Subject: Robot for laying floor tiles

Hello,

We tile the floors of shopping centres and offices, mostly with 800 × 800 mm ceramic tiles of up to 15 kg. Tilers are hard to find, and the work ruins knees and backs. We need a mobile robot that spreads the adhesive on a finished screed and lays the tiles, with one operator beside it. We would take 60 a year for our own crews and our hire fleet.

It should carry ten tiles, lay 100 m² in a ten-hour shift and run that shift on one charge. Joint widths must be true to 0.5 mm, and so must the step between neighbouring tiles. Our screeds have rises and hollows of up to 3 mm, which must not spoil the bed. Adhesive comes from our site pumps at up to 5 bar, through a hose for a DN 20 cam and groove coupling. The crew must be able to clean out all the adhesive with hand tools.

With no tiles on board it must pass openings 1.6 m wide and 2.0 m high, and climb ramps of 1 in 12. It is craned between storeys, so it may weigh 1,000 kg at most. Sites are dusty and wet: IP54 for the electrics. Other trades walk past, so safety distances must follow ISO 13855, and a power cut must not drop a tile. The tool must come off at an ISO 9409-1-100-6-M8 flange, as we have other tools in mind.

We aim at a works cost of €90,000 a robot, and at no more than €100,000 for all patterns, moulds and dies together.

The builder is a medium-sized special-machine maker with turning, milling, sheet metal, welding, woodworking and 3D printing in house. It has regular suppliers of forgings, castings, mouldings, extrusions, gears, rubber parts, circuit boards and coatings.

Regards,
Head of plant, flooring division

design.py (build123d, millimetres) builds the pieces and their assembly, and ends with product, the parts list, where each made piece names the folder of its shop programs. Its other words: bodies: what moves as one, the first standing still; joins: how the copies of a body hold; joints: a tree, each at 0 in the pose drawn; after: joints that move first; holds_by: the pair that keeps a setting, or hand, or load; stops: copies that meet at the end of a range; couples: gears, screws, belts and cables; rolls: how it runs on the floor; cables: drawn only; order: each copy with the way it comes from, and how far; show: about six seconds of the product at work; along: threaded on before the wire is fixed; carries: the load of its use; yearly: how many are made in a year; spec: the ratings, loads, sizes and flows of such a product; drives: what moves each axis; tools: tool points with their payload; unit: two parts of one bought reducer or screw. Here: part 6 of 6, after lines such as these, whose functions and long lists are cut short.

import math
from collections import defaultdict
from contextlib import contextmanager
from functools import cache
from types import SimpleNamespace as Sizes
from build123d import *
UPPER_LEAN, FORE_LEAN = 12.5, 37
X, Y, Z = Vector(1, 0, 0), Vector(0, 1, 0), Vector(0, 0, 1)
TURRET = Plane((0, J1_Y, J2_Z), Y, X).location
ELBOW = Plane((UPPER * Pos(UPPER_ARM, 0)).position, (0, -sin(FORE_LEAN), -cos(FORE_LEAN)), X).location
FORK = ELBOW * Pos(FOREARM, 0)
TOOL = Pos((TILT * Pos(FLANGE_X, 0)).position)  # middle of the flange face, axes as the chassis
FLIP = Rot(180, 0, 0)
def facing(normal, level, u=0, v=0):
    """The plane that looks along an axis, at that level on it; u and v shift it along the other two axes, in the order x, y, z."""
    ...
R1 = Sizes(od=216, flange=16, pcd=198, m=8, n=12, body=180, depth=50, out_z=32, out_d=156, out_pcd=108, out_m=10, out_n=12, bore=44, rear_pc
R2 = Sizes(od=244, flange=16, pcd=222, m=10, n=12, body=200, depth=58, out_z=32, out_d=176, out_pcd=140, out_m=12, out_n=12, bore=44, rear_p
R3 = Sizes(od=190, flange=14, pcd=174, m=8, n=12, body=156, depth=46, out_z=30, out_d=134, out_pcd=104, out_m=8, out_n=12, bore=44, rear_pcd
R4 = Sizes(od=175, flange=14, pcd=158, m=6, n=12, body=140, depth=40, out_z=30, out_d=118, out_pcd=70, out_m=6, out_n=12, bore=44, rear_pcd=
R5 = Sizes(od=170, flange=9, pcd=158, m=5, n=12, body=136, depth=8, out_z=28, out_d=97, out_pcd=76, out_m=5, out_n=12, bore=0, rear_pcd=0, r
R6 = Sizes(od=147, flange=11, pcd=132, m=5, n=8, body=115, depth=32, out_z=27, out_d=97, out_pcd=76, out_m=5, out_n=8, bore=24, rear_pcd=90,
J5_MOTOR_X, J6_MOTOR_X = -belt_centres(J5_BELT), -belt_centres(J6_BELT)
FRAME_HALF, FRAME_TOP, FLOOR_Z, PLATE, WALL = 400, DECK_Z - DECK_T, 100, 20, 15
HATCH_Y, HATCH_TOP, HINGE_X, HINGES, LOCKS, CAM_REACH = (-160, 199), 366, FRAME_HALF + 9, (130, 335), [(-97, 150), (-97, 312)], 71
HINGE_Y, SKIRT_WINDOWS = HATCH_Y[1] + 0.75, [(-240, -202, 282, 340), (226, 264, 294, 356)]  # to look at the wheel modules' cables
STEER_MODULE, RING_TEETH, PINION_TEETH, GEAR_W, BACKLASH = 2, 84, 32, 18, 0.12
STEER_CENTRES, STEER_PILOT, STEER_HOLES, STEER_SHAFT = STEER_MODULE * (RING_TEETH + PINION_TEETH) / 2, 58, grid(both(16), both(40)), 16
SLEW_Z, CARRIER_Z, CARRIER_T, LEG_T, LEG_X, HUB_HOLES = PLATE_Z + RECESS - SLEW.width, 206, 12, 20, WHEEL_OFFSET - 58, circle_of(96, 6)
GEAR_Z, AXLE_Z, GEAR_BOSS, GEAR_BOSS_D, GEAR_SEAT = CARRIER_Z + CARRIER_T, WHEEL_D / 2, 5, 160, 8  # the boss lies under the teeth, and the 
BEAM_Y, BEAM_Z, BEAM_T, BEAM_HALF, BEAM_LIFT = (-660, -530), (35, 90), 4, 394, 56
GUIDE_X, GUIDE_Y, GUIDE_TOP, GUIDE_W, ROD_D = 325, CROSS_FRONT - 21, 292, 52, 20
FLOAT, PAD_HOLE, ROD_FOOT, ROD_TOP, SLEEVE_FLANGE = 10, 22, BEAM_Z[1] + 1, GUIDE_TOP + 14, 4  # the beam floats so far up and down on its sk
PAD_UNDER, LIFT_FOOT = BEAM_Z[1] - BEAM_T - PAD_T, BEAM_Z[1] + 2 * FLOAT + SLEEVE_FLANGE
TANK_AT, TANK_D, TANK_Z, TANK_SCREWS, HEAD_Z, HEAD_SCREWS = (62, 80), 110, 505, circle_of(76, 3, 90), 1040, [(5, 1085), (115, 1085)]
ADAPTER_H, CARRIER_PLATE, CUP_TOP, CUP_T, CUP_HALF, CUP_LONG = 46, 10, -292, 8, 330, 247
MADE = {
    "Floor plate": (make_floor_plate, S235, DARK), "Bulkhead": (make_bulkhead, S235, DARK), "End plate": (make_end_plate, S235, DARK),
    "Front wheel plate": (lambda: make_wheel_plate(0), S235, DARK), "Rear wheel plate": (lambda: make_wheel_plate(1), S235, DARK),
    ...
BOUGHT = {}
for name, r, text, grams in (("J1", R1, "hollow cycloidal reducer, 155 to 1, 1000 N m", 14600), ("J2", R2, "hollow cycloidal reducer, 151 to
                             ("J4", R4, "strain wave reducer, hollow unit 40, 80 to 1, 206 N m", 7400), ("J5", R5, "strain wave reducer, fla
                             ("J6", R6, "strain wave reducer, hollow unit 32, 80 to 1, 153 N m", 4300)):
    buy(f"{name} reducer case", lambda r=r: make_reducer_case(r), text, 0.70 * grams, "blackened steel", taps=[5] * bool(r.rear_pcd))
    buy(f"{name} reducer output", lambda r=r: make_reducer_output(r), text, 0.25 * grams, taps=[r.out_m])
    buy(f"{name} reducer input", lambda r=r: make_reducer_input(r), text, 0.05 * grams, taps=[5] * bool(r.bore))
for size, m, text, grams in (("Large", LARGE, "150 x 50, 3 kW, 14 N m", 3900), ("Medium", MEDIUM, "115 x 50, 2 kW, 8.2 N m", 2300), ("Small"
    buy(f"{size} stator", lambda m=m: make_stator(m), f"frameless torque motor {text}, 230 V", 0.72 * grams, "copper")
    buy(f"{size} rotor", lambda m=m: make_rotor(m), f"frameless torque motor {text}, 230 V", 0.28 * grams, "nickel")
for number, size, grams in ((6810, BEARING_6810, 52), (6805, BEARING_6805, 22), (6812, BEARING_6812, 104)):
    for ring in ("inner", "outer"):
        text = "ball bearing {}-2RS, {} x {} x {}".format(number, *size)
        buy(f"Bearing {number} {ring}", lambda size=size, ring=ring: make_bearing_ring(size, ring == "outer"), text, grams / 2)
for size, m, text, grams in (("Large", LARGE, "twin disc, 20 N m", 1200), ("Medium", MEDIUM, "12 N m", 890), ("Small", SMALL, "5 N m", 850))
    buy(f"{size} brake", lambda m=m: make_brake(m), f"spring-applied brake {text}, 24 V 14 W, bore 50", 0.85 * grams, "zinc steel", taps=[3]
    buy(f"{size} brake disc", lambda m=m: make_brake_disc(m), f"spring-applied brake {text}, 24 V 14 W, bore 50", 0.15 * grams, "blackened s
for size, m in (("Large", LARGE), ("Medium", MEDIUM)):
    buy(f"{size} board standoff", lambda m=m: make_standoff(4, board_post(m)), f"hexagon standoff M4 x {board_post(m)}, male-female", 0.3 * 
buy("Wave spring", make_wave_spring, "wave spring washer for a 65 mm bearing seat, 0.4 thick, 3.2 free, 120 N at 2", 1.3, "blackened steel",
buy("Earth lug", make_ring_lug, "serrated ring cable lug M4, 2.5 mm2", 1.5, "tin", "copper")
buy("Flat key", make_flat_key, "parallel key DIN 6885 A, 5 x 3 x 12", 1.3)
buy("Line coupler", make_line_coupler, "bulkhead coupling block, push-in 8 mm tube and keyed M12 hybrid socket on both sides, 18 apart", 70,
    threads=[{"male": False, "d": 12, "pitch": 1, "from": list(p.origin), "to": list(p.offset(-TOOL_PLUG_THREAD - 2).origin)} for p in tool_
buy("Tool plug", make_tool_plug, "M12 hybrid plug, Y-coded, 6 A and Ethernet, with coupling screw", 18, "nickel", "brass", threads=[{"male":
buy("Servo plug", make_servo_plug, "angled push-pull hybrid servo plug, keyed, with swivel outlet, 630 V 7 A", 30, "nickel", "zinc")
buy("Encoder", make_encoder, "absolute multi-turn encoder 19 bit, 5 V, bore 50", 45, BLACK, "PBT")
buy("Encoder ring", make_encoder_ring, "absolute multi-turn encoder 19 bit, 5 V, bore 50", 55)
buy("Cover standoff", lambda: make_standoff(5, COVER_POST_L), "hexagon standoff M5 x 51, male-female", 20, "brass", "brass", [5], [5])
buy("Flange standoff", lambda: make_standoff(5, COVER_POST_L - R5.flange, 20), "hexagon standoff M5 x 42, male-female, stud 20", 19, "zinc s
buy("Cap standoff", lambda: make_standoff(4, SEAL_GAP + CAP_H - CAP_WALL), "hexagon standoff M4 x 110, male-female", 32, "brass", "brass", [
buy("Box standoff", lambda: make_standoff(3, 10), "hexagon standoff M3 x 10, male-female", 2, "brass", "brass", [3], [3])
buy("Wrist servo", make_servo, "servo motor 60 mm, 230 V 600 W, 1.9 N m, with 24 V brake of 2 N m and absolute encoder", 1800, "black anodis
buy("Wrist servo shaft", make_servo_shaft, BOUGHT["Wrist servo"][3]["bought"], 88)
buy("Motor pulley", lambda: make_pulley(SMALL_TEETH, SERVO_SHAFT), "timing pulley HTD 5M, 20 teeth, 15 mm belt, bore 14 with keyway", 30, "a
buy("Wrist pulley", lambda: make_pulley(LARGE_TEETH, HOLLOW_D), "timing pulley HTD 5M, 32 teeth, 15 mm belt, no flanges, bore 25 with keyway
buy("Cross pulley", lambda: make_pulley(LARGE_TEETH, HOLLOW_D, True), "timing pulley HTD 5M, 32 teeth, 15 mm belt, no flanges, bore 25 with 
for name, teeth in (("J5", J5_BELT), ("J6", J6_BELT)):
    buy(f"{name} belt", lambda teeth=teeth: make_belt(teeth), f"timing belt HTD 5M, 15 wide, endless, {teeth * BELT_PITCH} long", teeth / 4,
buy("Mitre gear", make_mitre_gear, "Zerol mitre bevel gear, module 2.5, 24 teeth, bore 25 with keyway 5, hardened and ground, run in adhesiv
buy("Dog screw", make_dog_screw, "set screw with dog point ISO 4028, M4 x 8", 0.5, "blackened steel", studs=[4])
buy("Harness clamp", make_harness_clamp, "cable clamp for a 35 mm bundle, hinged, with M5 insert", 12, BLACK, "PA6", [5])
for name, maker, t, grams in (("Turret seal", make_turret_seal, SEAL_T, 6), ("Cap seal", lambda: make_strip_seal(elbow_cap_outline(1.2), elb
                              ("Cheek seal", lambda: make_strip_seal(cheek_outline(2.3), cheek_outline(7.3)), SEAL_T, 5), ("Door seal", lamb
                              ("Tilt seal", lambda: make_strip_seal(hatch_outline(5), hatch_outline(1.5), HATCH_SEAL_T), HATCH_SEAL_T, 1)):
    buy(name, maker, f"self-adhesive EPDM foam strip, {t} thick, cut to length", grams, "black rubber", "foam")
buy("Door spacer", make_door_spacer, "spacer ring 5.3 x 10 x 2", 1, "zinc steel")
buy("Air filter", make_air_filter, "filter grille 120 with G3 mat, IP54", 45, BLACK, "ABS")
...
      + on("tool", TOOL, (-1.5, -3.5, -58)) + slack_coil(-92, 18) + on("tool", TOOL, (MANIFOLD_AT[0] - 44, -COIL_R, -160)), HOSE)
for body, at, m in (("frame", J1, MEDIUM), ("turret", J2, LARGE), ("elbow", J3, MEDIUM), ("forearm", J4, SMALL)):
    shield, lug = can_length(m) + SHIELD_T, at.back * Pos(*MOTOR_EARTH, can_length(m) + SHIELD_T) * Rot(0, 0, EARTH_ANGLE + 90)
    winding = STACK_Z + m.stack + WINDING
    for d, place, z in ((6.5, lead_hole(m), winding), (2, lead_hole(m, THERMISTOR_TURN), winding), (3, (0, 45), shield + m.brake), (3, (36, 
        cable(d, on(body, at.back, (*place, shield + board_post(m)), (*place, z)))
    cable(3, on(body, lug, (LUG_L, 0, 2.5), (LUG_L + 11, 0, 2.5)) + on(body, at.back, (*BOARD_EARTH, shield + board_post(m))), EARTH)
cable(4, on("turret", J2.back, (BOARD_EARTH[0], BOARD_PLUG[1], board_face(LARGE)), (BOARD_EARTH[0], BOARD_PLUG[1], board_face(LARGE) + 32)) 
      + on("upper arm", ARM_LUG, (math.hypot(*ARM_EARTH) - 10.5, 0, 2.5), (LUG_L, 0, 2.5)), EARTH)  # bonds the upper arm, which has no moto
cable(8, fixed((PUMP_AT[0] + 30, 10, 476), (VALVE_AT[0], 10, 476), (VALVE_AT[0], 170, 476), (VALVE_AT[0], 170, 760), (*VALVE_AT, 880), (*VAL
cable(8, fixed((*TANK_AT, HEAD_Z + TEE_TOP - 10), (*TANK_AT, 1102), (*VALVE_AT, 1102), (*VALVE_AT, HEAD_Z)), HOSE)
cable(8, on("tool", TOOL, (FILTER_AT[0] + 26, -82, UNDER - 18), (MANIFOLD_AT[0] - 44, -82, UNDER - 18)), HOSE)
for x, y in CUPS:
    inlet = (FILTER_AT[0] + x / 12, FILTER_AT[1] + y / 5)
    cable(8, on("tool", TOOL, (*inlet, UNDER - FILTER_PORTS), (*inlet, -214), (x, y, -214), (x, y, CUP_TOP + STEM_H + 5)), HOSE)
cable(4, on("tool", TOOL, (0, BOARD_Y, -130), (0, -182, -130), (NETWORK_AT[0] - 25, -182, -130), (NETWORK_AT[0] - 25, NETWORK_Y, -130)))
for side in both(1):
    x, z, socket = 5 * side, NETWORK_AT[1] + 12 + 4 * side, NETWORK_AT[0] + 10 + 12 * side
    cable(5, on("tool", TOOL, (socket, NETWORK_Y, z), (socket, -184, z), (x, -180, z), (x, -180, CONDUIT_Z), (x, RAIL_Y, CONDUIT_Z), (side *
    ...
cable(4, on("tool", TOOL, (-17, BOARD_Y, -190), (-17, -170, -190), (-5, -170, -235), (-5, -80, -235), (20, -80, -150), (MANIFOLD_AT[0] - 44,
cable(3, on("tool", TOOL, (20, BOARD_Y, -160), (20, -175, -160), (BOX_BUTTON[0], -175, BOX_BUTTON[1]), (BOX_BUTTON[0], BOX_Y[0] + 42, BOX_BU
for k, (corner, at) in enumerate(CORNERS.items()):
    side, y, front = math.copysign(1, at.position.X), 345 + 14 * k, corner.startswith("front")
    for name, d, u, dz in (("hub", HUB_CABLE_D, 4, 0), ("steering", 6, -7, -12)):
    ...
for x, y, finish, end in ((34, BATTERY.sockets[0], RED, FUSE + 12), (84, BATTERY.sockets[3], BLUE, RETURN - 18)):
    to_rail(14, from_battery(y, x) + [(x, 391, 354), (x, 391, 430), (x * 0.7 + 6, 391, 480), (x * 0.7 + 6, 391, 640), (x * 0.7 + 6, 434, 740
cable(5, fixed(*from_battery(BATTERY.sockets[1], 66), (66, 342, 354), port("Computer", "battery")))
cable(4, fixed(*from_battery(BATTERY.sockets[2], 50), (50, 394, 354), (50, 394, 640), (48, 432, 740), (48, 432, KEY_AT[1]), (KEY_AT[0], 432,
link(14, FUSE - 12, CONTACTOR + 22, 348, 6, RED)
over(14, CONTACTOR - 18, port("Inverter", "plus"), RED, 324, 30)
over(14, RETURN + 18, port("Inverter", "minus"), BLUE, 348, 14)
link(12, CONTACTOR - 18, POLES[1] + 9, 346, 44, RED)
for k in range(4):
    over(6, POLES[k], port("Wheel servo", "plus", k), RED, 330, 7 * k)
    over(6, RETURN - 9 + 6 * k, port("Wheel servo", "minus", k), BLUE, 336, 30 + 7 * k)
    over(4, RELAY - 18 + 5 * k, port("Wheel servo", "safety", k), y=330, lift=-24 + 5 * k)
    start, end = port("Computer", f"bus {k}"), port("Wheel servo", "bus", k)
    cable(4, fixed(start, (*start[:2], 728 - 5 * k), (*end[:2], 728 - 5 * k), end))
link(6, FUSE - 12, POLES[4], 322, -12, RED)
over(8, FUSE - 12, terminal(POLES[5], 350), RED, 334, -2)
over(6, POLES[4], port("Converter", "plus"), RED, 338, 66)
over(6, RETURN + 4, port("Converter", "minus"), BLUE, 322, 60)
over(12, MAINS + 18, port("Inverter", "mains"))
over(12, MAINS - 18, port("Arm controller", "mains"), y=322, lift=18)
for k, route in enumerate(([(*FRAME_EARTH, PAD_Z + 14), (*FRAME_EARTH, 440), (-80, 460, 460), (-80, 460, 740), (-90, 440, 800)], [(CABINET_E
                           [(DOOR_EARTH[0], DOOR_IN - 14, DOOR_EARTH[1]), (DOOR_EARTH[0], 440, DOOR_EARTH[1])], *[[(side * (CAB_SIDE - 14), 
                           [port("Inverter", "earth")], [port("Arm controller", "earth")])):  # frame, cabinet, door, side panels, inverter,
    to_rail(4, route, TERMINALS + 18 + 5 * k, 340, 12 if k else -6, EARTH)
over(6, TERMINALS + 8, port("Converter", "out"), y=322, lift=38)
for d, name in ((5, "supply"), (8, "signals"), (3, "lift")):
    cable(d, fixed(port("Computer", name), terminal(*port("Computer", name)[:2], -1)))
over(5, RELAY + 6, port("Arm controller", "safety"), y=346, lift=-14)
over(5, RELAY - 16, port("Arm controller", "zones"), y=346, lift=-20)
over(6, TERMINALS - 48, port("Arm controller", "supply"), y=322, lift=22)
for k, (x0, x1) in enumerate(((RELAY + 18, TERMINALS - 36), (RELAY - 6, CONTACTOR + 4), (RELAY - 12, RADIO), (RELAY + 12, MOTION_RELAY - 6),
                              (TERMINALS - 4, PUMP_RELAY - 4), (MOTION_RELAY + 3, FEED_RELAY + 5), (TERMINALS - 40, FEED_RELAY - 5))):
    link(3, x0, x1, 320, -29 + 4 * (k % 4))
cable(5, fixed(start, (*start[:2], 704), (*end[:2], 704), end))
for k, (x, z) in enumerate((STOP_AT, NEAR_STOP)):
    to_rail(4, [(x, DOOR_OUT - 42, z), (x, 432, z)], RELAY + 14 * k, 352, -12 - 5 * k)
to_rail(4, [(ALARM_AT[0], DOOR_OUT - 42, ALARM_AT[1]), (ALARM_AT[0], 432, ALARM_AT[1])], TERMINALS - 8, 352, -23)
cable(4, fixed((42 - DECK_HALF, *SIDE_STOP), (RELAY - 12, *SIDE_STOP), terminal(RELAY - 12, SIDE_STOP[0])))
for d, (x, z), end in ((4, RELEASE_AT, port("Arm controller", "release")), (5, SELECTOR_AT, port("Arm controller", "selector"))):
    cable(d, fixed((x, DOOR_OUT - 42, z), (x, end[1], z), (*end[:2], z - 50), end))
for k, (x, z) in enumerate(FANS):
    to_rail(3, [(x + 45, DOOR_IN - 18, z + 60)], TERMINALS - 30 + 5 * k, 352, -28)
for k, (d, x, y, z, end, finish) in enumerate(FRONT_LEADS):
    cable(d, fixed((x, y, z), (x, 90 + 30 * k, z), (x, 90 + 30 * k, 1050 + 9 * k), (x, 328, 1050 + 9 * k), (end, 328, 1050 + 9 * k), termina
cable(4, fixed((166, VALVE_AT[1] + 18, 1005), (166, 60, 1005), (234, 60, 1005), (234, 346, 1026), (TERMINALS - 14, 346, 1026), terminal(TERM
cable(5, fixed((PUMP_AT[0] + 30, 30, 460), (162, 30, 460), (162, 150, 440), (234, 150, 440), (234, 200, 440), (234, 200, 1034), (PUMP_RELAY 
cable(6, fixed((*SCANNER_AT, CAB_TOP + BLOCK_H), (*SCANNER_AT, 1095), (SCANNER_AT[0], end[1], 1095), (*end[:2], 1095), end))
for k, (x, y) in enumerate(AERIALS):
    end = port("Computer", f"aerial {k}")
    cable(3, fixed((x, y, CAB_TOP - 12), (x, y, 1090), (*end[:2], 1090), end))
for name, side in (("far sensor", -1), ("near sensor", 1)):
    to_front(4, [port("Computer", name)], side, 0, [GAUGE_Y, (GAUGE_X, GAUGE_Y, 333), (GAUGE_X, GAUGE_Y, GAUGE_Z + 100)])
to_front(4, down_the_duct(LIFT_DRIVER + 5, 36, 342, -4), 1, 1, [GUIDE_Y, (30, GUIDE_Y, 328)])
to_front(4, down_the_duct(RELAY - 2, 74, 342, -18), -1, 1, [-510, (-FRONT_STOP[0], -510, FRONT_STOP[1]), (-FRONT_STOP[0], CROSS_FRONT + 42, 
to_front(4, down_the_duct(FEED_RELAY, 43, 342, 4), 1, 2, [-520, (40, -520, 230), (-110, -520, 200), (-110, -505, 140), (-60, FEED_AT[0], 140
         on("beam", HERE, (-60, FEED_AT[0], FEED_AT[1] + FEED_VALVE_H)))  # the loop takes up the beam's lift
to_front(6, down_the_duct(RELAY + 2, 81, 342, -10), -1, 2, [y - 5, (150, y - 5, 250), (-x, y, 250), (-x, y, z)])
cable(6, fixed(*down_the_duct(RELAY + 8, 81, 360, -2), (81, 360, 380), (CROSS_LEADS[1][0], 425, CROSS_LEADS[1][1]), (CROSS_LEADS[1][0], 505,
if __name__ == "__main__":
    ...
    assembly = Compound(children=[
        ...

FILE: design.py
        AT["Float sleeve"][0] * shape("Float sleeve"),  # Float sleeve-1
        AT["Manifold lid"][0] * shape("Manifold lid"),  # Manifold lid-1
        AT["Manifold gasket"][0] * shape("Manifold gasket"),  # Manifold gasket-1
        AT["Feed manifold"][0] * shape("Feed manifold"),  # Feed manifold-1
        *[place * shape("Stainless screw M5x16") for place in AT["Stainless screw M5x16"]],  # Stainless screw M5x16

        AT["Feed valve"][0] * shape("Feed valve"),  # Feed valve-1
        *[place * shape("Stainless screw M5x20") for place in AT["Stainless screw M5x20"]],  # Stainless screw M5x20
        *[place * shape("Stainless screw M6x20") for place in AT["Stainless screw M6x20"]],  # Stainless screw M6x20
        AT["Feed tube"][0] * shape("Feed tube"),  # Feed tube-1
        AT["Feed coupling"][0] * shape("Feed coupling"),  # Feed coupling-1
        *[place * shape("Rod cap") for place in AT["Rod cap"]],  # Rod cap
        *[place * shape("Cap screw M10x20") for place in AT["Cap screw M10x20"]],  # Cap screw M10x20
        AT["Cap screw M10x60"][0] * shape("Cap screw M10x60"),  # Cap screw M10x60-1
        *[place * shape("Scanner bracket") for place in AT["Scanner bracket"]],  # Scanner bracket
        *[place * shape("Cap screw M5x10") for place in AT["Cap screw M5x10"]],  # Cap screw M5x10
        *[place * shape("Safety scanner") for place in AT["Safety scanner"]],  # Safety scanner
        *[place * shape("Dowel 12x30") for place in AT["Dowel 12x30"]],  # Dowel 12x30
        AT["Arm base"][0] * shape("Arm base"),  # Arm base-1
        *[place * shape("Screw plug") for place in AT["Screw plug"]],  # Screw plug
        *[place * shape("Cap screw M16x45") for place in AT["Cap screw M16x45"]],  # Cap screw M16x45
        AT["Deck"][0] * shape("Deck"),  # Deck-1
        AT["Cable pad"][0] * shape("Cable pad"),  # Cable pad-1
        AT["Pump tray"][0] * shape("Pump tray"),  # Pump tray-1
        *[place * shape("Button screw M5x12") for place in AT["Button screw M5x12"]],  # Button screw M5x12
        *[place * shape("Grommet 24") for place in AT["Grommet 24"]],  # Grommet 24
        *[place * shape("Harness clamp") for place in AT["Harness clamp"]],  # Harness clamp
        AT["Vacuum pump"][0] * shape("Vacuum pump"),  # Vacuum pump-1
        *[place * shape("Countersunk screw M8x25") for place in AT["Countersunk screw M8x25"]],  # Countersunk screw M8x25
        AT["Cabinet foot"][0] * shape("Cabinet foot"),  # Cabinet foot-1
        AT["Notch wall"][0] * shape("Notch wall"),  # Notch wall-1
        *[place * shape("Panel boss") for place in AT["Panel boss"]],  # Panel boss
        AT["Near tower"][0] * shape("Near tower"),  # Near tower-1
        *[place * shape("Clinch nut M4") for place in AT["Clinch nut M4"]],  # Clinch nut M4
        AT["Far tower"][0] * shape("Far tower"),  # Far tower-1
        AT["Back frame"][0] * shape("Back frame"),  # Back frame-1
        *[place * shape("Clinch nut M5") for place in AT["Clinch nut M5"]],  # Clinch nut M5
        *[place * shape("Clinch nut M6") for place in AT["Clinch nut M6"]],  # Clinch nut M6
        AT["Roof"][0] * shape("Roof"),  # Roof-1
        AT["Fascia"][0] * shape("Fascia"),  # Fascia-1
        *[place * shape("Rating plate") for place in AT["Rating plate"]],  # Rating plate
        *[place * shape("Push button") for place in AT["Push button"]],  # Push button
        AT["Slot plug"][0] * shape("Slot plug"),  # Slot plug-1
        *[place * shape("Service connector") for place in AT["Service connector"]],  # Service connector
        AT["Scanner block"][0] * shape("Scanner block"),  # Scanner block-1
        AT["Scanner"][0] * shape("Scanner"),  # Scanner-1
        *[place * shape("Cap screw M4x12") for place in AT["Cap screw M4x12"]],  # Cap screw M4x12
        *[place * shape("Aerial") for place in AT["Aerial"]],  # Aerial
        *[place * shape("Nut M6") for place in AT["Nut M6"]],  # Nut M6
        AT["Reservoir tube"][0] * shape("Reservoir tube"),  # Reservoir tube-1
        *[place * shape("Reservoir cap") for place in AT["Reservoir cap"]],  # Reservoir cap
        AT["Drain cock"][0] * shape("Drain cock"),  # Drain cock-1
        AT["Reservoir bracket"][0] * shape("Reservoir bracket"),  # Reservoir bracket-1
        AT["Push-in tee"][0] * shape("Push-in tee"),  # Push-in tee-1
        AT["Filter valve"][0] * shape("Filter valve"),  # Filter valve-1
        *[place * shape("Cap screw M5x12") for place in AT["Cap screw M5x12"]],  # Cap screw M5x12
        *[place * shape("Cap screw M6x10") for place in AT["Cap screw M6x10"]],  # Cap screw M6x10
        AT["Gland 4"][0] * shape("Gland 4"),  # Gland 4-1
        *[place * shape("Gland nut M16") for place in AT["Gland nut M16"]],  # Gland nut M16
        AT["Gland 5"][0] * shape("Gland 5"),  # Gland 5-1
        *[place * shape("Cap screw M8x16") for place in AT["Cap screw M8x16"]],  # Cap screw M8x16
        AT["Mounting panel"][0] * shape("Mounting panel"),  # Mounting panel-1
        AT["Arm controller"][0] * shape("Arm controller"),  # Arm controller-1
        *[place * shape("Cap screw M5x8") for place in AT["Cap screw M5x8"]],  # Cap screw M5x8
        AT["Inverter"][0] * shape("Inverter"),  # Inverter-1
        *[place * shape("Wheel servo") for place in AT["Wheel servo"]],  # Wheel servo
        AT["Computer"][0] * shape("Computer"),  # Computer-1
        AT["Converter"][0] * shape("Converter"),  # Converter-1
        AT["Top hat rail"][0] * shape("Top hat rail"),  # Top hat rail-1
        *[place * shape("Button screw M5x6") for place in AT["Button screw M5x6"]],  # Button screw M5x6
        AT["Radio receiver"][0] * shape("Radio receiver"),  # Radio receiver-1
        AT["Branch breakers"][0] * shape("Branch breakers"),  # Branch breakers-1
        AT["Feed relay"][0] * shape("Feed relay"),  # Feed relay-1
        AT["Main fuse"][0] * shape("Main fuse"),  # Main fuse-1
        AT["Contactor"][0] * shape("Contactor"),  # Contactor-1
        AT["Return block"][0] * shape("Return block"),  # Return block-1
        AT["Safety relay"][0] * shape("Safety relay"),  # Safety relay-1
        AT["Terminal row"][0] * shape("Terminal row"),  # Terminal row-1
        AT["Lift driver"][0] * shape("Lift driver"),  # Lift driver-1
        AT["Pump relay"][0] * shape("Pump relay"),  # Pump relay-1
        AT["Motion relay"][0] * shape("Motion relay"),  # Motion relay-1
        AT["Mains breaker"][0] * shape("Mains breaker"),  # Mains breaker-1
        AT["Door seal"][0] * shape("Door seal"),  # Door seal-1
        *[place * shape("Door spacer") for place in AT["Door spacer"]],  # Door spacer
        AT["Rear door"][0] * shape("Rear door"),  # Rear door-1
        *[place * shape("Fan") for place in AT["Fan"]],  # Fan
        *[place * shape("Air filter") for place in AT["Air filter"]],  # Air filter
        *[place * shape("Button screw M4x20") for place in AT["Button screw M4x20"]],  # Button screw M4x20
        *[place * shape("Button screw M4x12") for place in AT["Button screw M4x12"]],  # Button screw M4x12
        AT["Brake selector"][0] * shape("Brake selector"),  # Brake selector-1
        AT["Key switch"][0] * shape("Key switch"),  # Key switch-1
        AT["Power alarm"][0] * shape("Power alarm"),  # Power alarm-1
        AT["Near side panel"][0] * shape("Near side panel"),  # Near side panel-1
        AT["Far side panel"][0] * shape("Far side panel"),  # Far side panel-1
        AT["Near skirt"][0] * shape("Near skirt"),  # Near skirt-1
        AT["Battery hatch"][0] * shape("Battery hatch"),  # Battery hatch-1
        *[place * shape("Hinge pin half") for place in AT["Hinge pin half"]],  # Hinge pin half
        *[place * shape("Hinge socket half") for place in AT["Hinge socket half"]],  # Hinge socket half
        *[place * shape("Lock body") for place in AT["Lock body"]],  # Lock body
        *[place * shape("Lock nut") for place in AT["Lock nut"]],  # Lock nut
        *[place * shape("Lock cam") for place in AT["Lock cam"]],  # Lock cam
        *[place * shape("Button screw M6x12") for place in AT["Button screw M6x12"]],  # Button screw M6x12
        AT["Far skirt"][0] * shape("Far skirt"),  # Far skirt-1
        AT["Rack hoop"][0] * shape("Rack hoop"),  # Rack hoop-1
        *[place * shape("Rack rail") for place in AT["Rack rail"]],  # Rack rail
        *[place * shape("Rack ledge") for place in AT["Rack ledge"]],  # Rack ledge
        *[place * shape("Rack upper strut") for place in AT["Rack upper strut"]],  # Rack upper strut
        *[place * shape("Rack lower strut") for place in AT["Rack lower strut"]],  # Rack lower strut
        AT["Rack bearer"][0] * shape("Rack bearer"),  # Rack bearer-1
        *[place * shape("Rack post") for place in AT["Rack post"]],  # Rack post
        AT["Rack plate"][0] * shape("Rack plate"),  # Rack plate-1
        *[place * shape("Ledge pad") for place in AT["Ledge pad"]],  # Ledge pad
        AT["J1 reducer case"][0] * shape("J1 reducer case"),  # J1 reducer case-1
        AT["J1 reducer output"][0] * shape("J1 reducer output"),  # J1 reducer output-1
        AT["J1 reducer input"][0] * shape("J1 reducer input"),  # J1 reducer input-1
        *[place * shape("Dowel 8x16") for place in AT["Dowel 8x16"]],  # Dowel 8x16
        *[place * shape("Medium motor can") for place in AT["Medium motor can"]],  # Medium motor can
        *[place * shape("Cap screw M5x16") for place in AT["Cap screw M5x16"]],  # Cap screw M5x16
        *[place * shape("Medium rotor shaft") for place in AT["Medium rotor shaft"]],  # Medium rotor shaft
        *[place * shape("Cap screw M5x60") for place in AT["Cap screw M5x60"]],  # Cap screw M5x60
        *[place * shape("Medium stator") for place in AT["Medium stator"]],  # Medium stator
        *[place * shape("Medium rotor") for place in AT["Medium rotor"]],  # Medium rotor
        *[place * shape("Bearing 6810 inner") for place in AT["Bearing 6810 inner"]],  # Bearing 6810 inner
        *[place * shape("Bearing 6810 outer") for place in AT["Bearing 6810 outer"]],  # Bearing 6810 outer
        *[place * shape("Wave spring") for place in AT["Wave spring"]],  # Wave spring
        *[place * shape("Medium end shield") for place in AT["Medium end shield"]],  # Medium end shield
        *[place * shape("Cap screw M4x20") for place in AT["Cap screw M4x20"]],  # Cap screw M4x20
        *[place * shape("Earth lug") for place in AT["Earth lug"]],  # Earth lug
        *[place * shape("Cap screw M4x6") for place in AT["Cap screw M4x6"]],  # Cap screw M4x6
        *[place * shape("Medium brake") for place in AT["Medium brake"]],  # Medium brake
        *[place * shape("Medium brake disc") for place in AT["Medium brake disc"]],  # Medium brake disc
        *[place * shape("Cap screw M4x30") for place in AT["Cap screw M4x30"]],  # Cap screw M4x30
        *[place * shape("Encoder") for place in AT["Encoder"]],  # Encoder
        *[place * shape("Encoder ring") for place in AT["Encoder ring"]],  # Encoder ring
        *[place * shape("Sleeve guide") for place in AT["Sleeve guide"]],  # Sleeve guide
        *[place * shape("Cap screw M3x20") for place in AT["Cap screw M3x20"]],  # Cap screw M3x20
        *[place * shape("Medium board standoff") for place in AT["Medium board standoff"]],  # Medium board standoff
        *[place * shape("Joint board") for place in AT["Joint board"]],  # Joint board
        AT["J1 cable sleeve"][0] * shape("J1 cable sleeve"),  # J1 cable sleeve-1
        *[place * shape("Cap screw M8x30") for place in AT["Cap screw M8x30"]],  # Cap screw M8x30
        AT["Base gasket"][0] * shape("Base gasket"),  # Base gasket-1
        AT["Base lid"][0] * shape("Base lid"),  # Base lid-1
        AT["Harness entry"][0] * shape("Harness entry"),  # Harness entry-1
        AT["Motor cable entry"][0] * shape("Motor cable entry"),  # Motor cable entry-1
        AT["Turret"][0] * shape("Turret"),  # Turret-1
        *[place * shape("Cap screw M10x35") for place in AT["Cap screw M10x35"]],  # Cap screw M10x35
        AT["J2 reducer case"][0] * shape("J2 reducer case"),  # J2 reducer case-1
        AT["J2 reducer output"][0] * shape("J2 reducer output"),  # J2 reducer output-1
        AT["J2 reducer input"][0] * shape("J2 reducer input"),  # J2 reducer input-1
        AT["Large motor can"][0] * shape("Large motor can"),  # Large motor can-1
        AT["Large rotor shaft"][0] * shape("Large rotor shaft"),  # Large rotor shaft-1
        AT["Large stator"][0] * shape("Large stator"),  # Large stator-1
        AT["Large rotor"][0] * shape("Large rotor"),  # Large rotor-1
        AT["Large end shield"][0] * shape("Large end shield"),  # Large end shield-1
        AT["Large brake"][0] * shape("Large brake"),  # Large brake-1
        AT["Large brake disc"][0] * shape("Large brake disc"),  # Large brake disc-1
        *[place * shape("Cap screw M4x40") for place in AT["Cap screw M4x40"]],  # Cap screw M4x40
        *[place * shape("Large board standoff") for place in AT["Large board standoff"]],  # Large board standoff
        AT["J2 cable sleeve"][0] * shape("J2 cable sleeve"),  # J2 cable sleeve-1
        AT["Shoulder ring"][0] * shape("Shoulder ring"),  # Shoulder ring-1
        *[place * shape("Bright screw M4x16") for place in AT["Bright screw M4x16"]],  # Bright screw M4x16
        AT["Eye bolt"][0] * shape("Eye bolt"),  # Eye bolt-1
        *[place * shape("Set screw M6x20") for place in AT["Set screw M6x20"]],  # Set screw M6x20
        *[place * shape("Cover pillar") for place in AT["Cover pillar"]],  # Cover pillar
        AT["Turret seal"][0] * shape("Turret seal"),  # Turret seal-1
        AT["Turret cover"][0] * shape("Turret cover"),  # Turret cover-1
        *[place * shape("Button screw M5x16") for place in AT["Button screw M5x16"]],  # Button screw M5x16
        AT["Upper arm"][0] * shape("Upper arm"),  # Upper arm-1
        *[place * shape("Bright screw M6x8") for place in AT["Bright screw M6x8"]],  # Bright screw M6x8
        AT["J2 washer ring"][0] * shape("J2 washer ring"),  # J2 washer ring-1
        *[place * shape("Cap screw M12x40") for place in AT["Cap screw M12x40"]],  # Cap screw M12x40
        AT["J6 reducer case"][0] * shape("J6 reducer case"),  # J6 reducer case-1
        AT["J6 reducer output"][0] * shape("J6 reducer output"),  # J6 reducer output-1
        AT["J6 reducer input"][0] * shape("J6 reducer input"),  # J6 reducer input-1
        *[place * shape("Dowel 6x16") for place in AT["Dowel 6x16"]],  # Dowel 6x16
        AT["Flange shaft"][0] * shape("Flange shaft"),  # Flange shaft-1
        AT["Bearing bell"][0] * shape("Bearing bell"),  # Bearing bell-1
        *[place * shape("Bearing 6805 inner") for place in AT["Bearing 6805 inner"]],  # Bearing 6805 inner
        *[place * shape("Bearing 6805 outer") for place in AT["Bearing 6805 outer"]],  # Bearing 6805 outer
        *[place * shape("Flat key") for place in AT["Flat key"]],  # Flat key
        *[place * shape("Mitre gear") for place in AT["Mitre gear"]],  # Mitre gear
        *[place * shape("Dog screw") for place in AT["Dog screw"]],  # Dog screw
        AT["Trunnion"][0] * shape("Trunnion"),  # Trunnion-1
        AT["Cross shaft"][0] * shape("Cross shaft"),  # Cross shaft-1
        AT["Wrist fork"][0] * shape("Wrist fork"),  # Wrist fork-1
        AT["Tilt housing"][0] * shape("Tilt housing"),  # Tilt housing-1
        *[place * shape("Dowel 5x12") for place in AT["Dowel 5x12"]],  # Dowel 5x12
        AT["J5 reducer case"][0] * shape("J5 reducer case"),  # J5 reducer case-1
        AT["J5 reducer output"][0] * shape("J5 reducer output"),  # J5 reducer output-1
        AT["J5 reducer input"][0] * shape("J5 reducer input"),  # J5 reducer input-1
        AT["J5 washer ring"][0] * shape("J5 washer ring"),  # J5 washer ring-1
        *[place * shape("Cap screw M4x16") for place in AT["Cap screw M4x16"]],  # Cap screw M4x16
        AT["Bearing 6812 inner"][0] * shape("Bearing 6812 inner"),  # Bearing 6812 inner-1
        AT["Bearing 6812 outer"][0] * shape("Bearing 6812 outer"),  # Bearing 6812 outer-1
        AT["Bearing plate"][0] * shape("Bearing plate"),  # Bearing plate-1
        AT["Cross sleeve"][0] * shape("Cross sleeve"),  # Cross sleeve-1
        *[place * shape("Wrist servo") for place in AT["Wrist servo"]],  # Wrist servo
        *[place * shape("Wrist servo shaft") for place in AT["Wrist servo shaft"]],  # Wrist servo shaft
        *[place * shape("Motor plate") for place in AT["Motor plate"]],  # Motor plate
        *[place * shape("Motor pulley") for place in AT["Motor pulley"]],  # Motor pulley
        *[place * shape("Set screw M4x6") for place in AT["Set screw M4x6"]],  # Set screw M4x6
        AT["Wrist pulley"][0] * shape("Wrist pulley"),  # Wrist pulley-1
        AT["J5 belt"][0] * shape("J5 belt"),  # J5 belt-1
        AT["Cross pulley"][0] * shape("Cross pulley"),  # Cross pulley-1
        AT["J6 belt"][0] * shape("J6 belt"),  # J6 belt-1
        AT["Belt guard"][0] * shape("Belt guard"),  # Belt guard-1
        *[place * shape("Button screw M4x35") for place in AT["Button screw M4x35"]],  # Button screw M4x35
        AT["Line coupler"][0] * shape("Line coupler"),  # Line coupler-1
        *[place * shape("Tool plug") for place in AT["Tool plug"]],  # Tool plug
        *[place * shape("Servo plug") for place in AT["Servo plug"]],  # Servo plug
        *[place * shape("Flange standoff") for place in AT["Flange standoff"]],  # Flange standoff
        *[place * shape("Cover standoff") for place in AT["Cover standoff"]],  # Cover standoff
        *[place * shape("Cheek seal") for place in AT["Cheek seal"]],  # Cheek seal
        *[place * shape("Cheek cover") for place in AT["Cheek cover"]],  # Cheek cover
        AT["Tilt seal"][0] * shape("Tilt seal"),  # Tilt seal-1
        AT["Tilt cap"][0] * shape("Tilt cap"),  # Tilt cap-1
        AT["Tool flange"][0] * shape("Tool flange"),  # Tool flange-1
        AT["Flange sleeve"][0] * shape("Flange sleeve"),  # Flange sleeve-1
        AT["Forearm tube"][0] * shape("Forearm tube"),  # Forearm tube-1
        *[place * shape("Bright screw M10x40") for place in AT["Bright screw M10x40"]],  # Bright screw M10x40
        AT["Forearm collar"][0] * shape("Forearm collar"),  # Forearm collar-1
        *[place * shape("Bright screw M6x20") for place in AT["Bright screw M6x20"]],  # Bright screw M6x20
        AT["J4 reducer case"][0] * shape("J4 reducer case"),  # J4 reducer case-1
        AT["J4 reducer output"][0] * shape("J4 reducer output"),  # J4 reducer output-1
        AT["J4 reducer input"][0] * shape("J4 reducer input"),  # J4 reducer input-1
        AT["Small motor can"][0] * shape("Small motor can"),  # Small motor can-1
        AT["Small rotor shaft"][0] * shape("Small rotor shaft"),  # Small rotor shaft-1
        *[place * shape("Cap screw M5x40") for place in AT["Cap screw M5x40"]],  # Cap screw M5x40
        AT["Small stator"][0] * shape("Small stator"),  # Small stator-1
        AT["Small rotor"][0] * shape("Small rotor"),  # Small rotor-1
        AT["Small brake"][0] * shape("Small brake"),  # Small brake-1
        AT["Small brake disc"][0] * shape("Small brake disc"),  # Small brake disc-1
        AT["J4 cable sleeve"][0] * shape("J4 cable sleeve"),  # J4 cable sleeve-1
        AT["Elbow"][0] * shape("Elbow"),  # Elbow-1
        AT["J3 reducer case"][0] * shape("J3 reducer case"),  # J3 reducer case-1
        AT["J3 reducer output"][0] * shape("J3 reducer output"),  # J3 reducer output-1
        AT["J3 reducer input"][0] * shape("J3 reducer input"),  # J3 reducer input-1
        AT["J3 cable sleeve"][0] * shape("J3 cable sleeve"),  # J3 cable sleeve-1
        AT["Dust ring"][0] * shape("Dust ring"),  # Dust ring-1
        *[place * shape("Cap standoff") for place in AT["Cap standoff"]],  # Cap standoff
        AT["Cap seal"][0] * shape("Cap seal"),  # Cap seal-1
        AT["Elbow cap"][0] * shape("Elbow cap"),  # Elbow cap-1
        AT["Crown cap"][0] * shape("Crown cap"),  # Crown cap-1
        AT["J3 washer ring"][0] * shape("J3 washer ring"),  # J3 washer ring-1
        *[place * shape("Cap screw M8x40") for place in AT["Cap screw M8x40"]],  # Cap screw M8x40
        AT["Shoulder lid"][0] * shape("Shoulder lid"),  # Shoulder lid-1
        AT["Elbow lid"][0] * shape("Elbow lid"),  # Elbow lid-1
        AT["Dowel 8x20"][0] * shape("Dowel 8x20"),  # Dowel 8x20-1
        AT["Carrier plate"][0] * shape("Carrier plate"),  # Carrier plate-1
        AT["Camera rail"][0] * shape("Camera rail"),  # Camera rail-1
        *[place * shape("Conduit block") for place in AT["Conduit block"]],  # Conduit block
        *[place * shape("Button screw M5x20") for place in AT["Button screw M5x20"]],  # Button screw M5x20
        *[place * shape("Conduit") for place in AT["Conduit"]],  # Conduit
        *[place * shape("Camera") for place in AT["Camera"]],  # Camera
        *[place * shape("Ring light") for place in AT["Ring light"]],  # Ring light
        *[place * shape("Cap screw M4x25") for place in AT["Cap screw M4x25"]],  # Cap screw M4x25
        AT["Gripper hood"][0] * shape("Gripper hood"),  # Gripper hood-1
        *[place * shape("Hood cheek") for place in AT["Hood cheek"]],  # Hood cheek
        AT["Box tray"][0] * shape("Box tray"),  # Box tray-1
        *[place * shape("Clinch nut M3") for place in AT["Clinch nut M3"]],  # Clinch nut M3
        *[place * shape("Gland 4x4") for place in AT["Gland 4x4"]],  # Gland 4x4
        *[place * shape("Gland nut M25") for place in AT["Gland nut M25"]],  # Gland nut M25
        AT["Gland 6+4"][0] * shape("Gland 6+4"),  # Gland 6+4-1
        AT["Gland 2x5"][0] * shape("Gland 2x5"),  # Gland 2x5-1
        *[place * shape("Box standoff") for place in AT["Box standoff"]],  # Box standoff
        AT["Gripper board"][0] * shape("Gripper board"),  # Gripper board-1
        *[place * shape("Button screw M3x6") for place in AT["Button screw M3x6"]],  # Button screw M3x6
        AT["Network switch"][0] * shape("Network switch"),  # Network switch-1
        AT["Box front"][0] * shape("Box front"),  # Box front-1
        AT["Valve manifold"][0] * shape("Valve manifold"),  # Valve manifold-1
        AT["Cup filter"][0] * shape("Cup filter"),  # Cup filter-1
        *[place * shape("Gripper post") for place in AT["Gripper post"]],  # Gripper post
        *[place * shape("Cap screw M8x25") for place in AT["Cap screw M8x25"]],  # Cap screw M8x25
        *[place * shape("Gripper brace") for place in AT["Gripper brace"]],  # Gripper brace
        *[place * shape("Isolator") for place in AT["Isolator"]],  # Isolator
        AT["Gripper adapter"][0] * shape("Gripper adapter"),  # Gripper adapter-1
        *[place * shape("Cap screw M8x70") for place in AT["Cap screw M8x70"]],  # Cap screw M8x70
        AT["Cup plate"][0] * shape("Cup plate"),  # Cup plate-1
        AT["Edge bar"][0] * shape("Edge bar"),  # Edge bar-1
        *[place * shape("Cup stem") for place in AT["Cup stem"]],  # Cup stem
        *[place * shape("Push-in fitting") for place in AT["Push-in fitting"]],  # Push-in fitting
        *[place * shape("Cup fitting") for place in AT["Cup fitting"]],  # Cup fitting
        *[place * shape("Suction cup") for place in AT["Suction cup"]],  # Suction cup
        *[place * shape("Vibrator") for place in AT["Vibrator"]],  # Vibrator
    ])


def hinge(name, on, moves, place, travel=None, **more):
    return {"name": name, "type": "hinge", "on": on, "moves": moves, "at": listed(place.position), "axis": listed(way_of(place)), **({"range": travel} if travel else {}), **more}

def entry(name):
    if name in MADE:
        return {"folder": name.lower().replace(" ", "_"), "material": MADE[name][1], "finish": MADE[name][2]}
    found = threads(name) if __name__ == "__main__" else []
    return {**BOUGHT[name][3], **({"threads": found} if found else {})}


J3_POSE = 90 - FORE_LEAN - UPPER_LEAN  # from the forearm square to the upper arm
# The ranges are each joint's own. Where the arm would meet cabinet, deck or rack (J2 from 45 back, with J1 at 0), the controller stops it sooner
AXES = [("j1", "frame", "turret", J1.seat, [-170, 170]), ("j2", "turret", "upper arm", TURRET, [-60 - UPPER_LEAN, 100 - UPPER_LEAN]), ("j3", "upper arm", "elbow", ELBOW, [-150 - J3_POSE, 70 - J3_POSE]),
        ("j4", "elbow", "forearm", J4_AXIS, [-180, 180]), ("j5", "forearm", "tilt", FORK, [-120 - FORE_LEAN, 120 - FORE_LEAN]), ("j6", "tilt", "tool", J6_AXIS, [-360, 360])]
POSES = {"ready": (0, 0, 0, 0, 0, 0), "clear": (-23, -7, -29, 0, 36, -23), "before the rack": (-69, -1.2, -21, -50, 50.7, -53.4), "on the tile": (-74, 0.8, -12.6, -53.7, 40.9, -47.7),
         "over the bed": (0, 17.5, -14, 0, -3.5, 0), "laid": (0, 30.1, -14.3, 0, -15.8, 0)}
CYCLE = [("clear", 0.5), ("before the rack", 0.6), ("on the tile", 0.3), ("before the rack", 0.3), ("clear", 0.6), ("over the bed", 0.6), ("laid", 0.5), ("ready", 0.5)]
product = {
    "name": "Floor tile laying robot",
    "yearly": 60,
    "pieces": {name: entry(name) for name in AT},
    "bodies": dict(BODIES),
    "joins": JOINS,
    "joints": [
        *[hinge(*axis) for axis in AXES],
        *[hinge(f"{joint} rotor", on, f"{joint} rotor", at.seat) for joint, on, at in (("j1", "frame", J1), ("j2", "turret", J2), ("j3", "elbow", J3), ("j4", "forearm", J4))],
        hinge("j5 input", "forearm", "j5 input", FORK), hinge("j5 motor", "forearm", "j5 motor", FORK * Pos(J5_MOTOR_X, 0)),
        hinge("j6 input", "tilt", "j6 input", J6_AXIS), hinge("j6 cross shaft", "tilt", "j6 cross shaft", CROSS_AXIS), hinge("j6 motor", "forearm", "j6 motor", FORK * Pos(J6_MOTOR_X, 0) * FLIP),
        *[joint for corner, at in CORNERS.items() for joint in (
            hinge(f"{corner} steering", "frame", f"{corner} carrier", at * Pos(0, 0, SLEW_Z), [-90, 90]),
            hinge(f"{corner} pinion", "frame", f"{corner} pinion", at * Pos(-STEER_CENTRES, 0, GEAR_Z)),
            hinge(f"{corner} wheel", f"{corner} carrier", f"{corner} wheel", Plane(at.position + Z * AXLE_Z, Y, X).location))],
        {"name": "beam lift", "type": "slide", "on": "frame", "moves": "lift", "at": [0, GUIDE_Y, LIFT_FOOT], "axis": [0, 0, 1], "range": [-FLOAT, BEAM_LIFT - FLOAT], "after": {"beam float": FLOAT}},
        # As drawn the beam hangs on the lift's cap with its skids just down. For work the lift runs out to its end: then the beam lies on the screed by its own weight, in the middle of its float,
        # and the screed alone sets the comb's height. Its roll in the rods' rubber bushes is no joint here
        {"name": "beam float", "type": "slide", "on": "lift", "moves": "beam", "at": [0, GUIDE_Y, BEAM_Z[1]], "axis": [0, 0, 1], "range": [0, 2 * FLOAT], "holds_by": "load"},
        *[hinge(name, "hatch", name, facing(X * side, FRAME_HALF, *at).location, [0, 90], holds_by=[f"Lock cam-{k}", f"Lock body-{k}"]) for k, name, side, at in zip((1, 2), ("lower lock", "upper lock"), (-1, 1), LOCKS)],
        hinge("hatch", "frame", "hatch", Pos(HINGE_X, HINGE_Y, HINGES[0]), [0, 174], holds_by="hand", lifts_off=True, after={"lower lock": 90, "upper lock": 90}),
    ],
    "stops": [{"joint": "beam lift", "at": BEAM_LIFT - FLOAT, "between": ["Float sleeve-1", "Lift actuator-1"]},
              {"joint": "beam float", "at": 0, "between": ["Beam pad-2", "Rod cap-3"]}, {"joint": "beam float", "at": 2 * FLOAT, "between": ["Trowel beam-1", "Float sleeve-1"]}],
    "couples": [
        *[{"follows": f"j{k} {'rotor' if k < 5 else 'input'}", "drive": f"j{k}", "ratio": -r.ratio, "between": [f"J{k} reducer input-1", f"J{k} reducer output-1"], "unit": True} for k, r in enumerate((R1, R2, R3, R4, R5, R6), 1)],
        {"follows": "j5 motor", "drive": "j5 input", "between": ["Motor pulley-1", "Wrist pulley-1"], "belt": "J5 belt-1"},
        {"follows": "j6 cross shaft", "drive": "j6 input", "ratio": -1, "between": ["Mitre gear-2", "Mitre gear-1"]},
        {"follows": "j6 motor", "drive": "j6 cross shaft", "between": ["Motor pulley-2", "Cross pulley-1"], "belt": "J6 belt-1"},
        *[{"follows": f"{corner} pinion", "drive": f"{corner} steering", "ratio": -RING_TEETH / PINION_TEETH, "between": [f"Steering pinion-{k}", f"Steering gear-{k}"]} for k, corner in enumerate(CORNERS, 1)],
    ],
    # With a tile, J2 holds 930 N m where it lays and 1600 at full reach; only with the gripper stretched out level too is it a tenth over its rating, at under half its peak.
    "drives": [
        {"joint": "j1", "by": J1.motor, "rated": 1000, "peak": 2400, "speed": 120, "brake": True},
        {"joint": "j2", "by": J2.motor, "rated": 1600, "peak": 3900, "speed": 110, "brake": True},
        {"joint": "j3", "by": J3.motor, "rated": 790, "peak": 1950, "speed": 120, "brake": True},
        {"joint": "j4", "by": J4.motor, "rated": 206, "peak": 519, "speed": 180, "brake": True},
        {"joint": "j5", "by": ["Wrist servo-1", "Wrist servo shaft-1"], "rated": 185, "peak": 398, "speed": 180, "brake": True},
        {"joint": "j6", "by": ["Wrist servo-2", "Wrist servo shaft-2"], "rated": 150, "peak": 395, "speed": 240, "brake": True, "with": "j5"},
        *[{"joint": f"{corner} steering", "by": [f"Steering motor-{k}", f"Steering shaft-{k}"], "rated": 95, "peak": 230, "speed": 90} for k, corner in enumerate(CORNERS, 1)],
        *[{"joint": f"{corner} wheel", "by": [f"Hub drive-{k}", f"Wheel-{k}"], "rated": 65, "peak": 160, "speed": 400, "brake": True} for k, corner in enumerate(CORNERS, 1)],
        {"joint": "beam lift", "by": ["Lift actuator-1", "Lift rod-1"], "rated": 750, "peak": 900, "speed": 30, "brake": True},
    ],
    "tools": [{"on": "Cup plate-1", "at": listed((TOOL * Pos(0, 0, CUP_TOP - CUP_T - 34)).position), "payload_kg": 15}],  # an 800 x 800 tile
    # Tipping, with nine tiles on the rack and one on the cups, and the wheels straight, 340 to each side: the righting moment is 2.6 times the overturning one at the pick and 2.1 times
    # at the lay. The arm controller's safe zone keeps the tool point within 1250 of the middle toward the rack and 1450 ahead, where it is 1.5 times; at full reach it is still 1.2 times.
    "carries": [{"on": ["Rack ledge-2"], "newtons": 1185}, {"on": ["Rack ledge-4"], "newtons": 285}],  # ten tiles, 1470 N at x = -820, with nothing counted on the middle ledge
    "rolls": {"along": [0, -1, 0], "wheels": [[f"{corner} wheel", f"Wheel-{k}"] for k, corner in enumerate(CORNERS, 1)]},
    "cables": CABLES,
    "order": ORDER,
    "show": [*[{"move": dict(zip(("j1", "j2", "j3", "j4", "j5", "j6"), POSES[name])), "seconds": seconds} for name, seconds in CYCLE],
             {"move": {"beam lift": -FLOAT, "beam float": FLOAT}, "seconds": 0.3},
             {"move": {"roll": -800}, "seconds": 1.5},  # backs off one tile, and combs the bed for the next
             {"move": {"beam lift": BEAM_LIFT - FLOAT, "beam float": 0, **{f"{corner} steering": 60 for corner in CORNERS}}, "seconds": 2}],
    # IP54 for arm, cabinet and gripper box: seals close the covers, the door, the base lid and the deck's slot, and glands the leads through tower and box; the sealant of metal-to-metal lids and panel edges is not drawn
    "spec": {"grams": 870000, "size": [None, None, 1750], "volts": 48, "run_hours": 10, "ip": 54, "mates": [["Tool flange-1", "PCD 100"]],
             "flows": [{"of": "air", "bar": 0.8, "in": [*TANK_AT, HEAD_Z + 2], "out": [*TANK_AT, TANK_Z - 2], "bore": 6}]},  # through the reservoir, from its tee to its drain cock
}
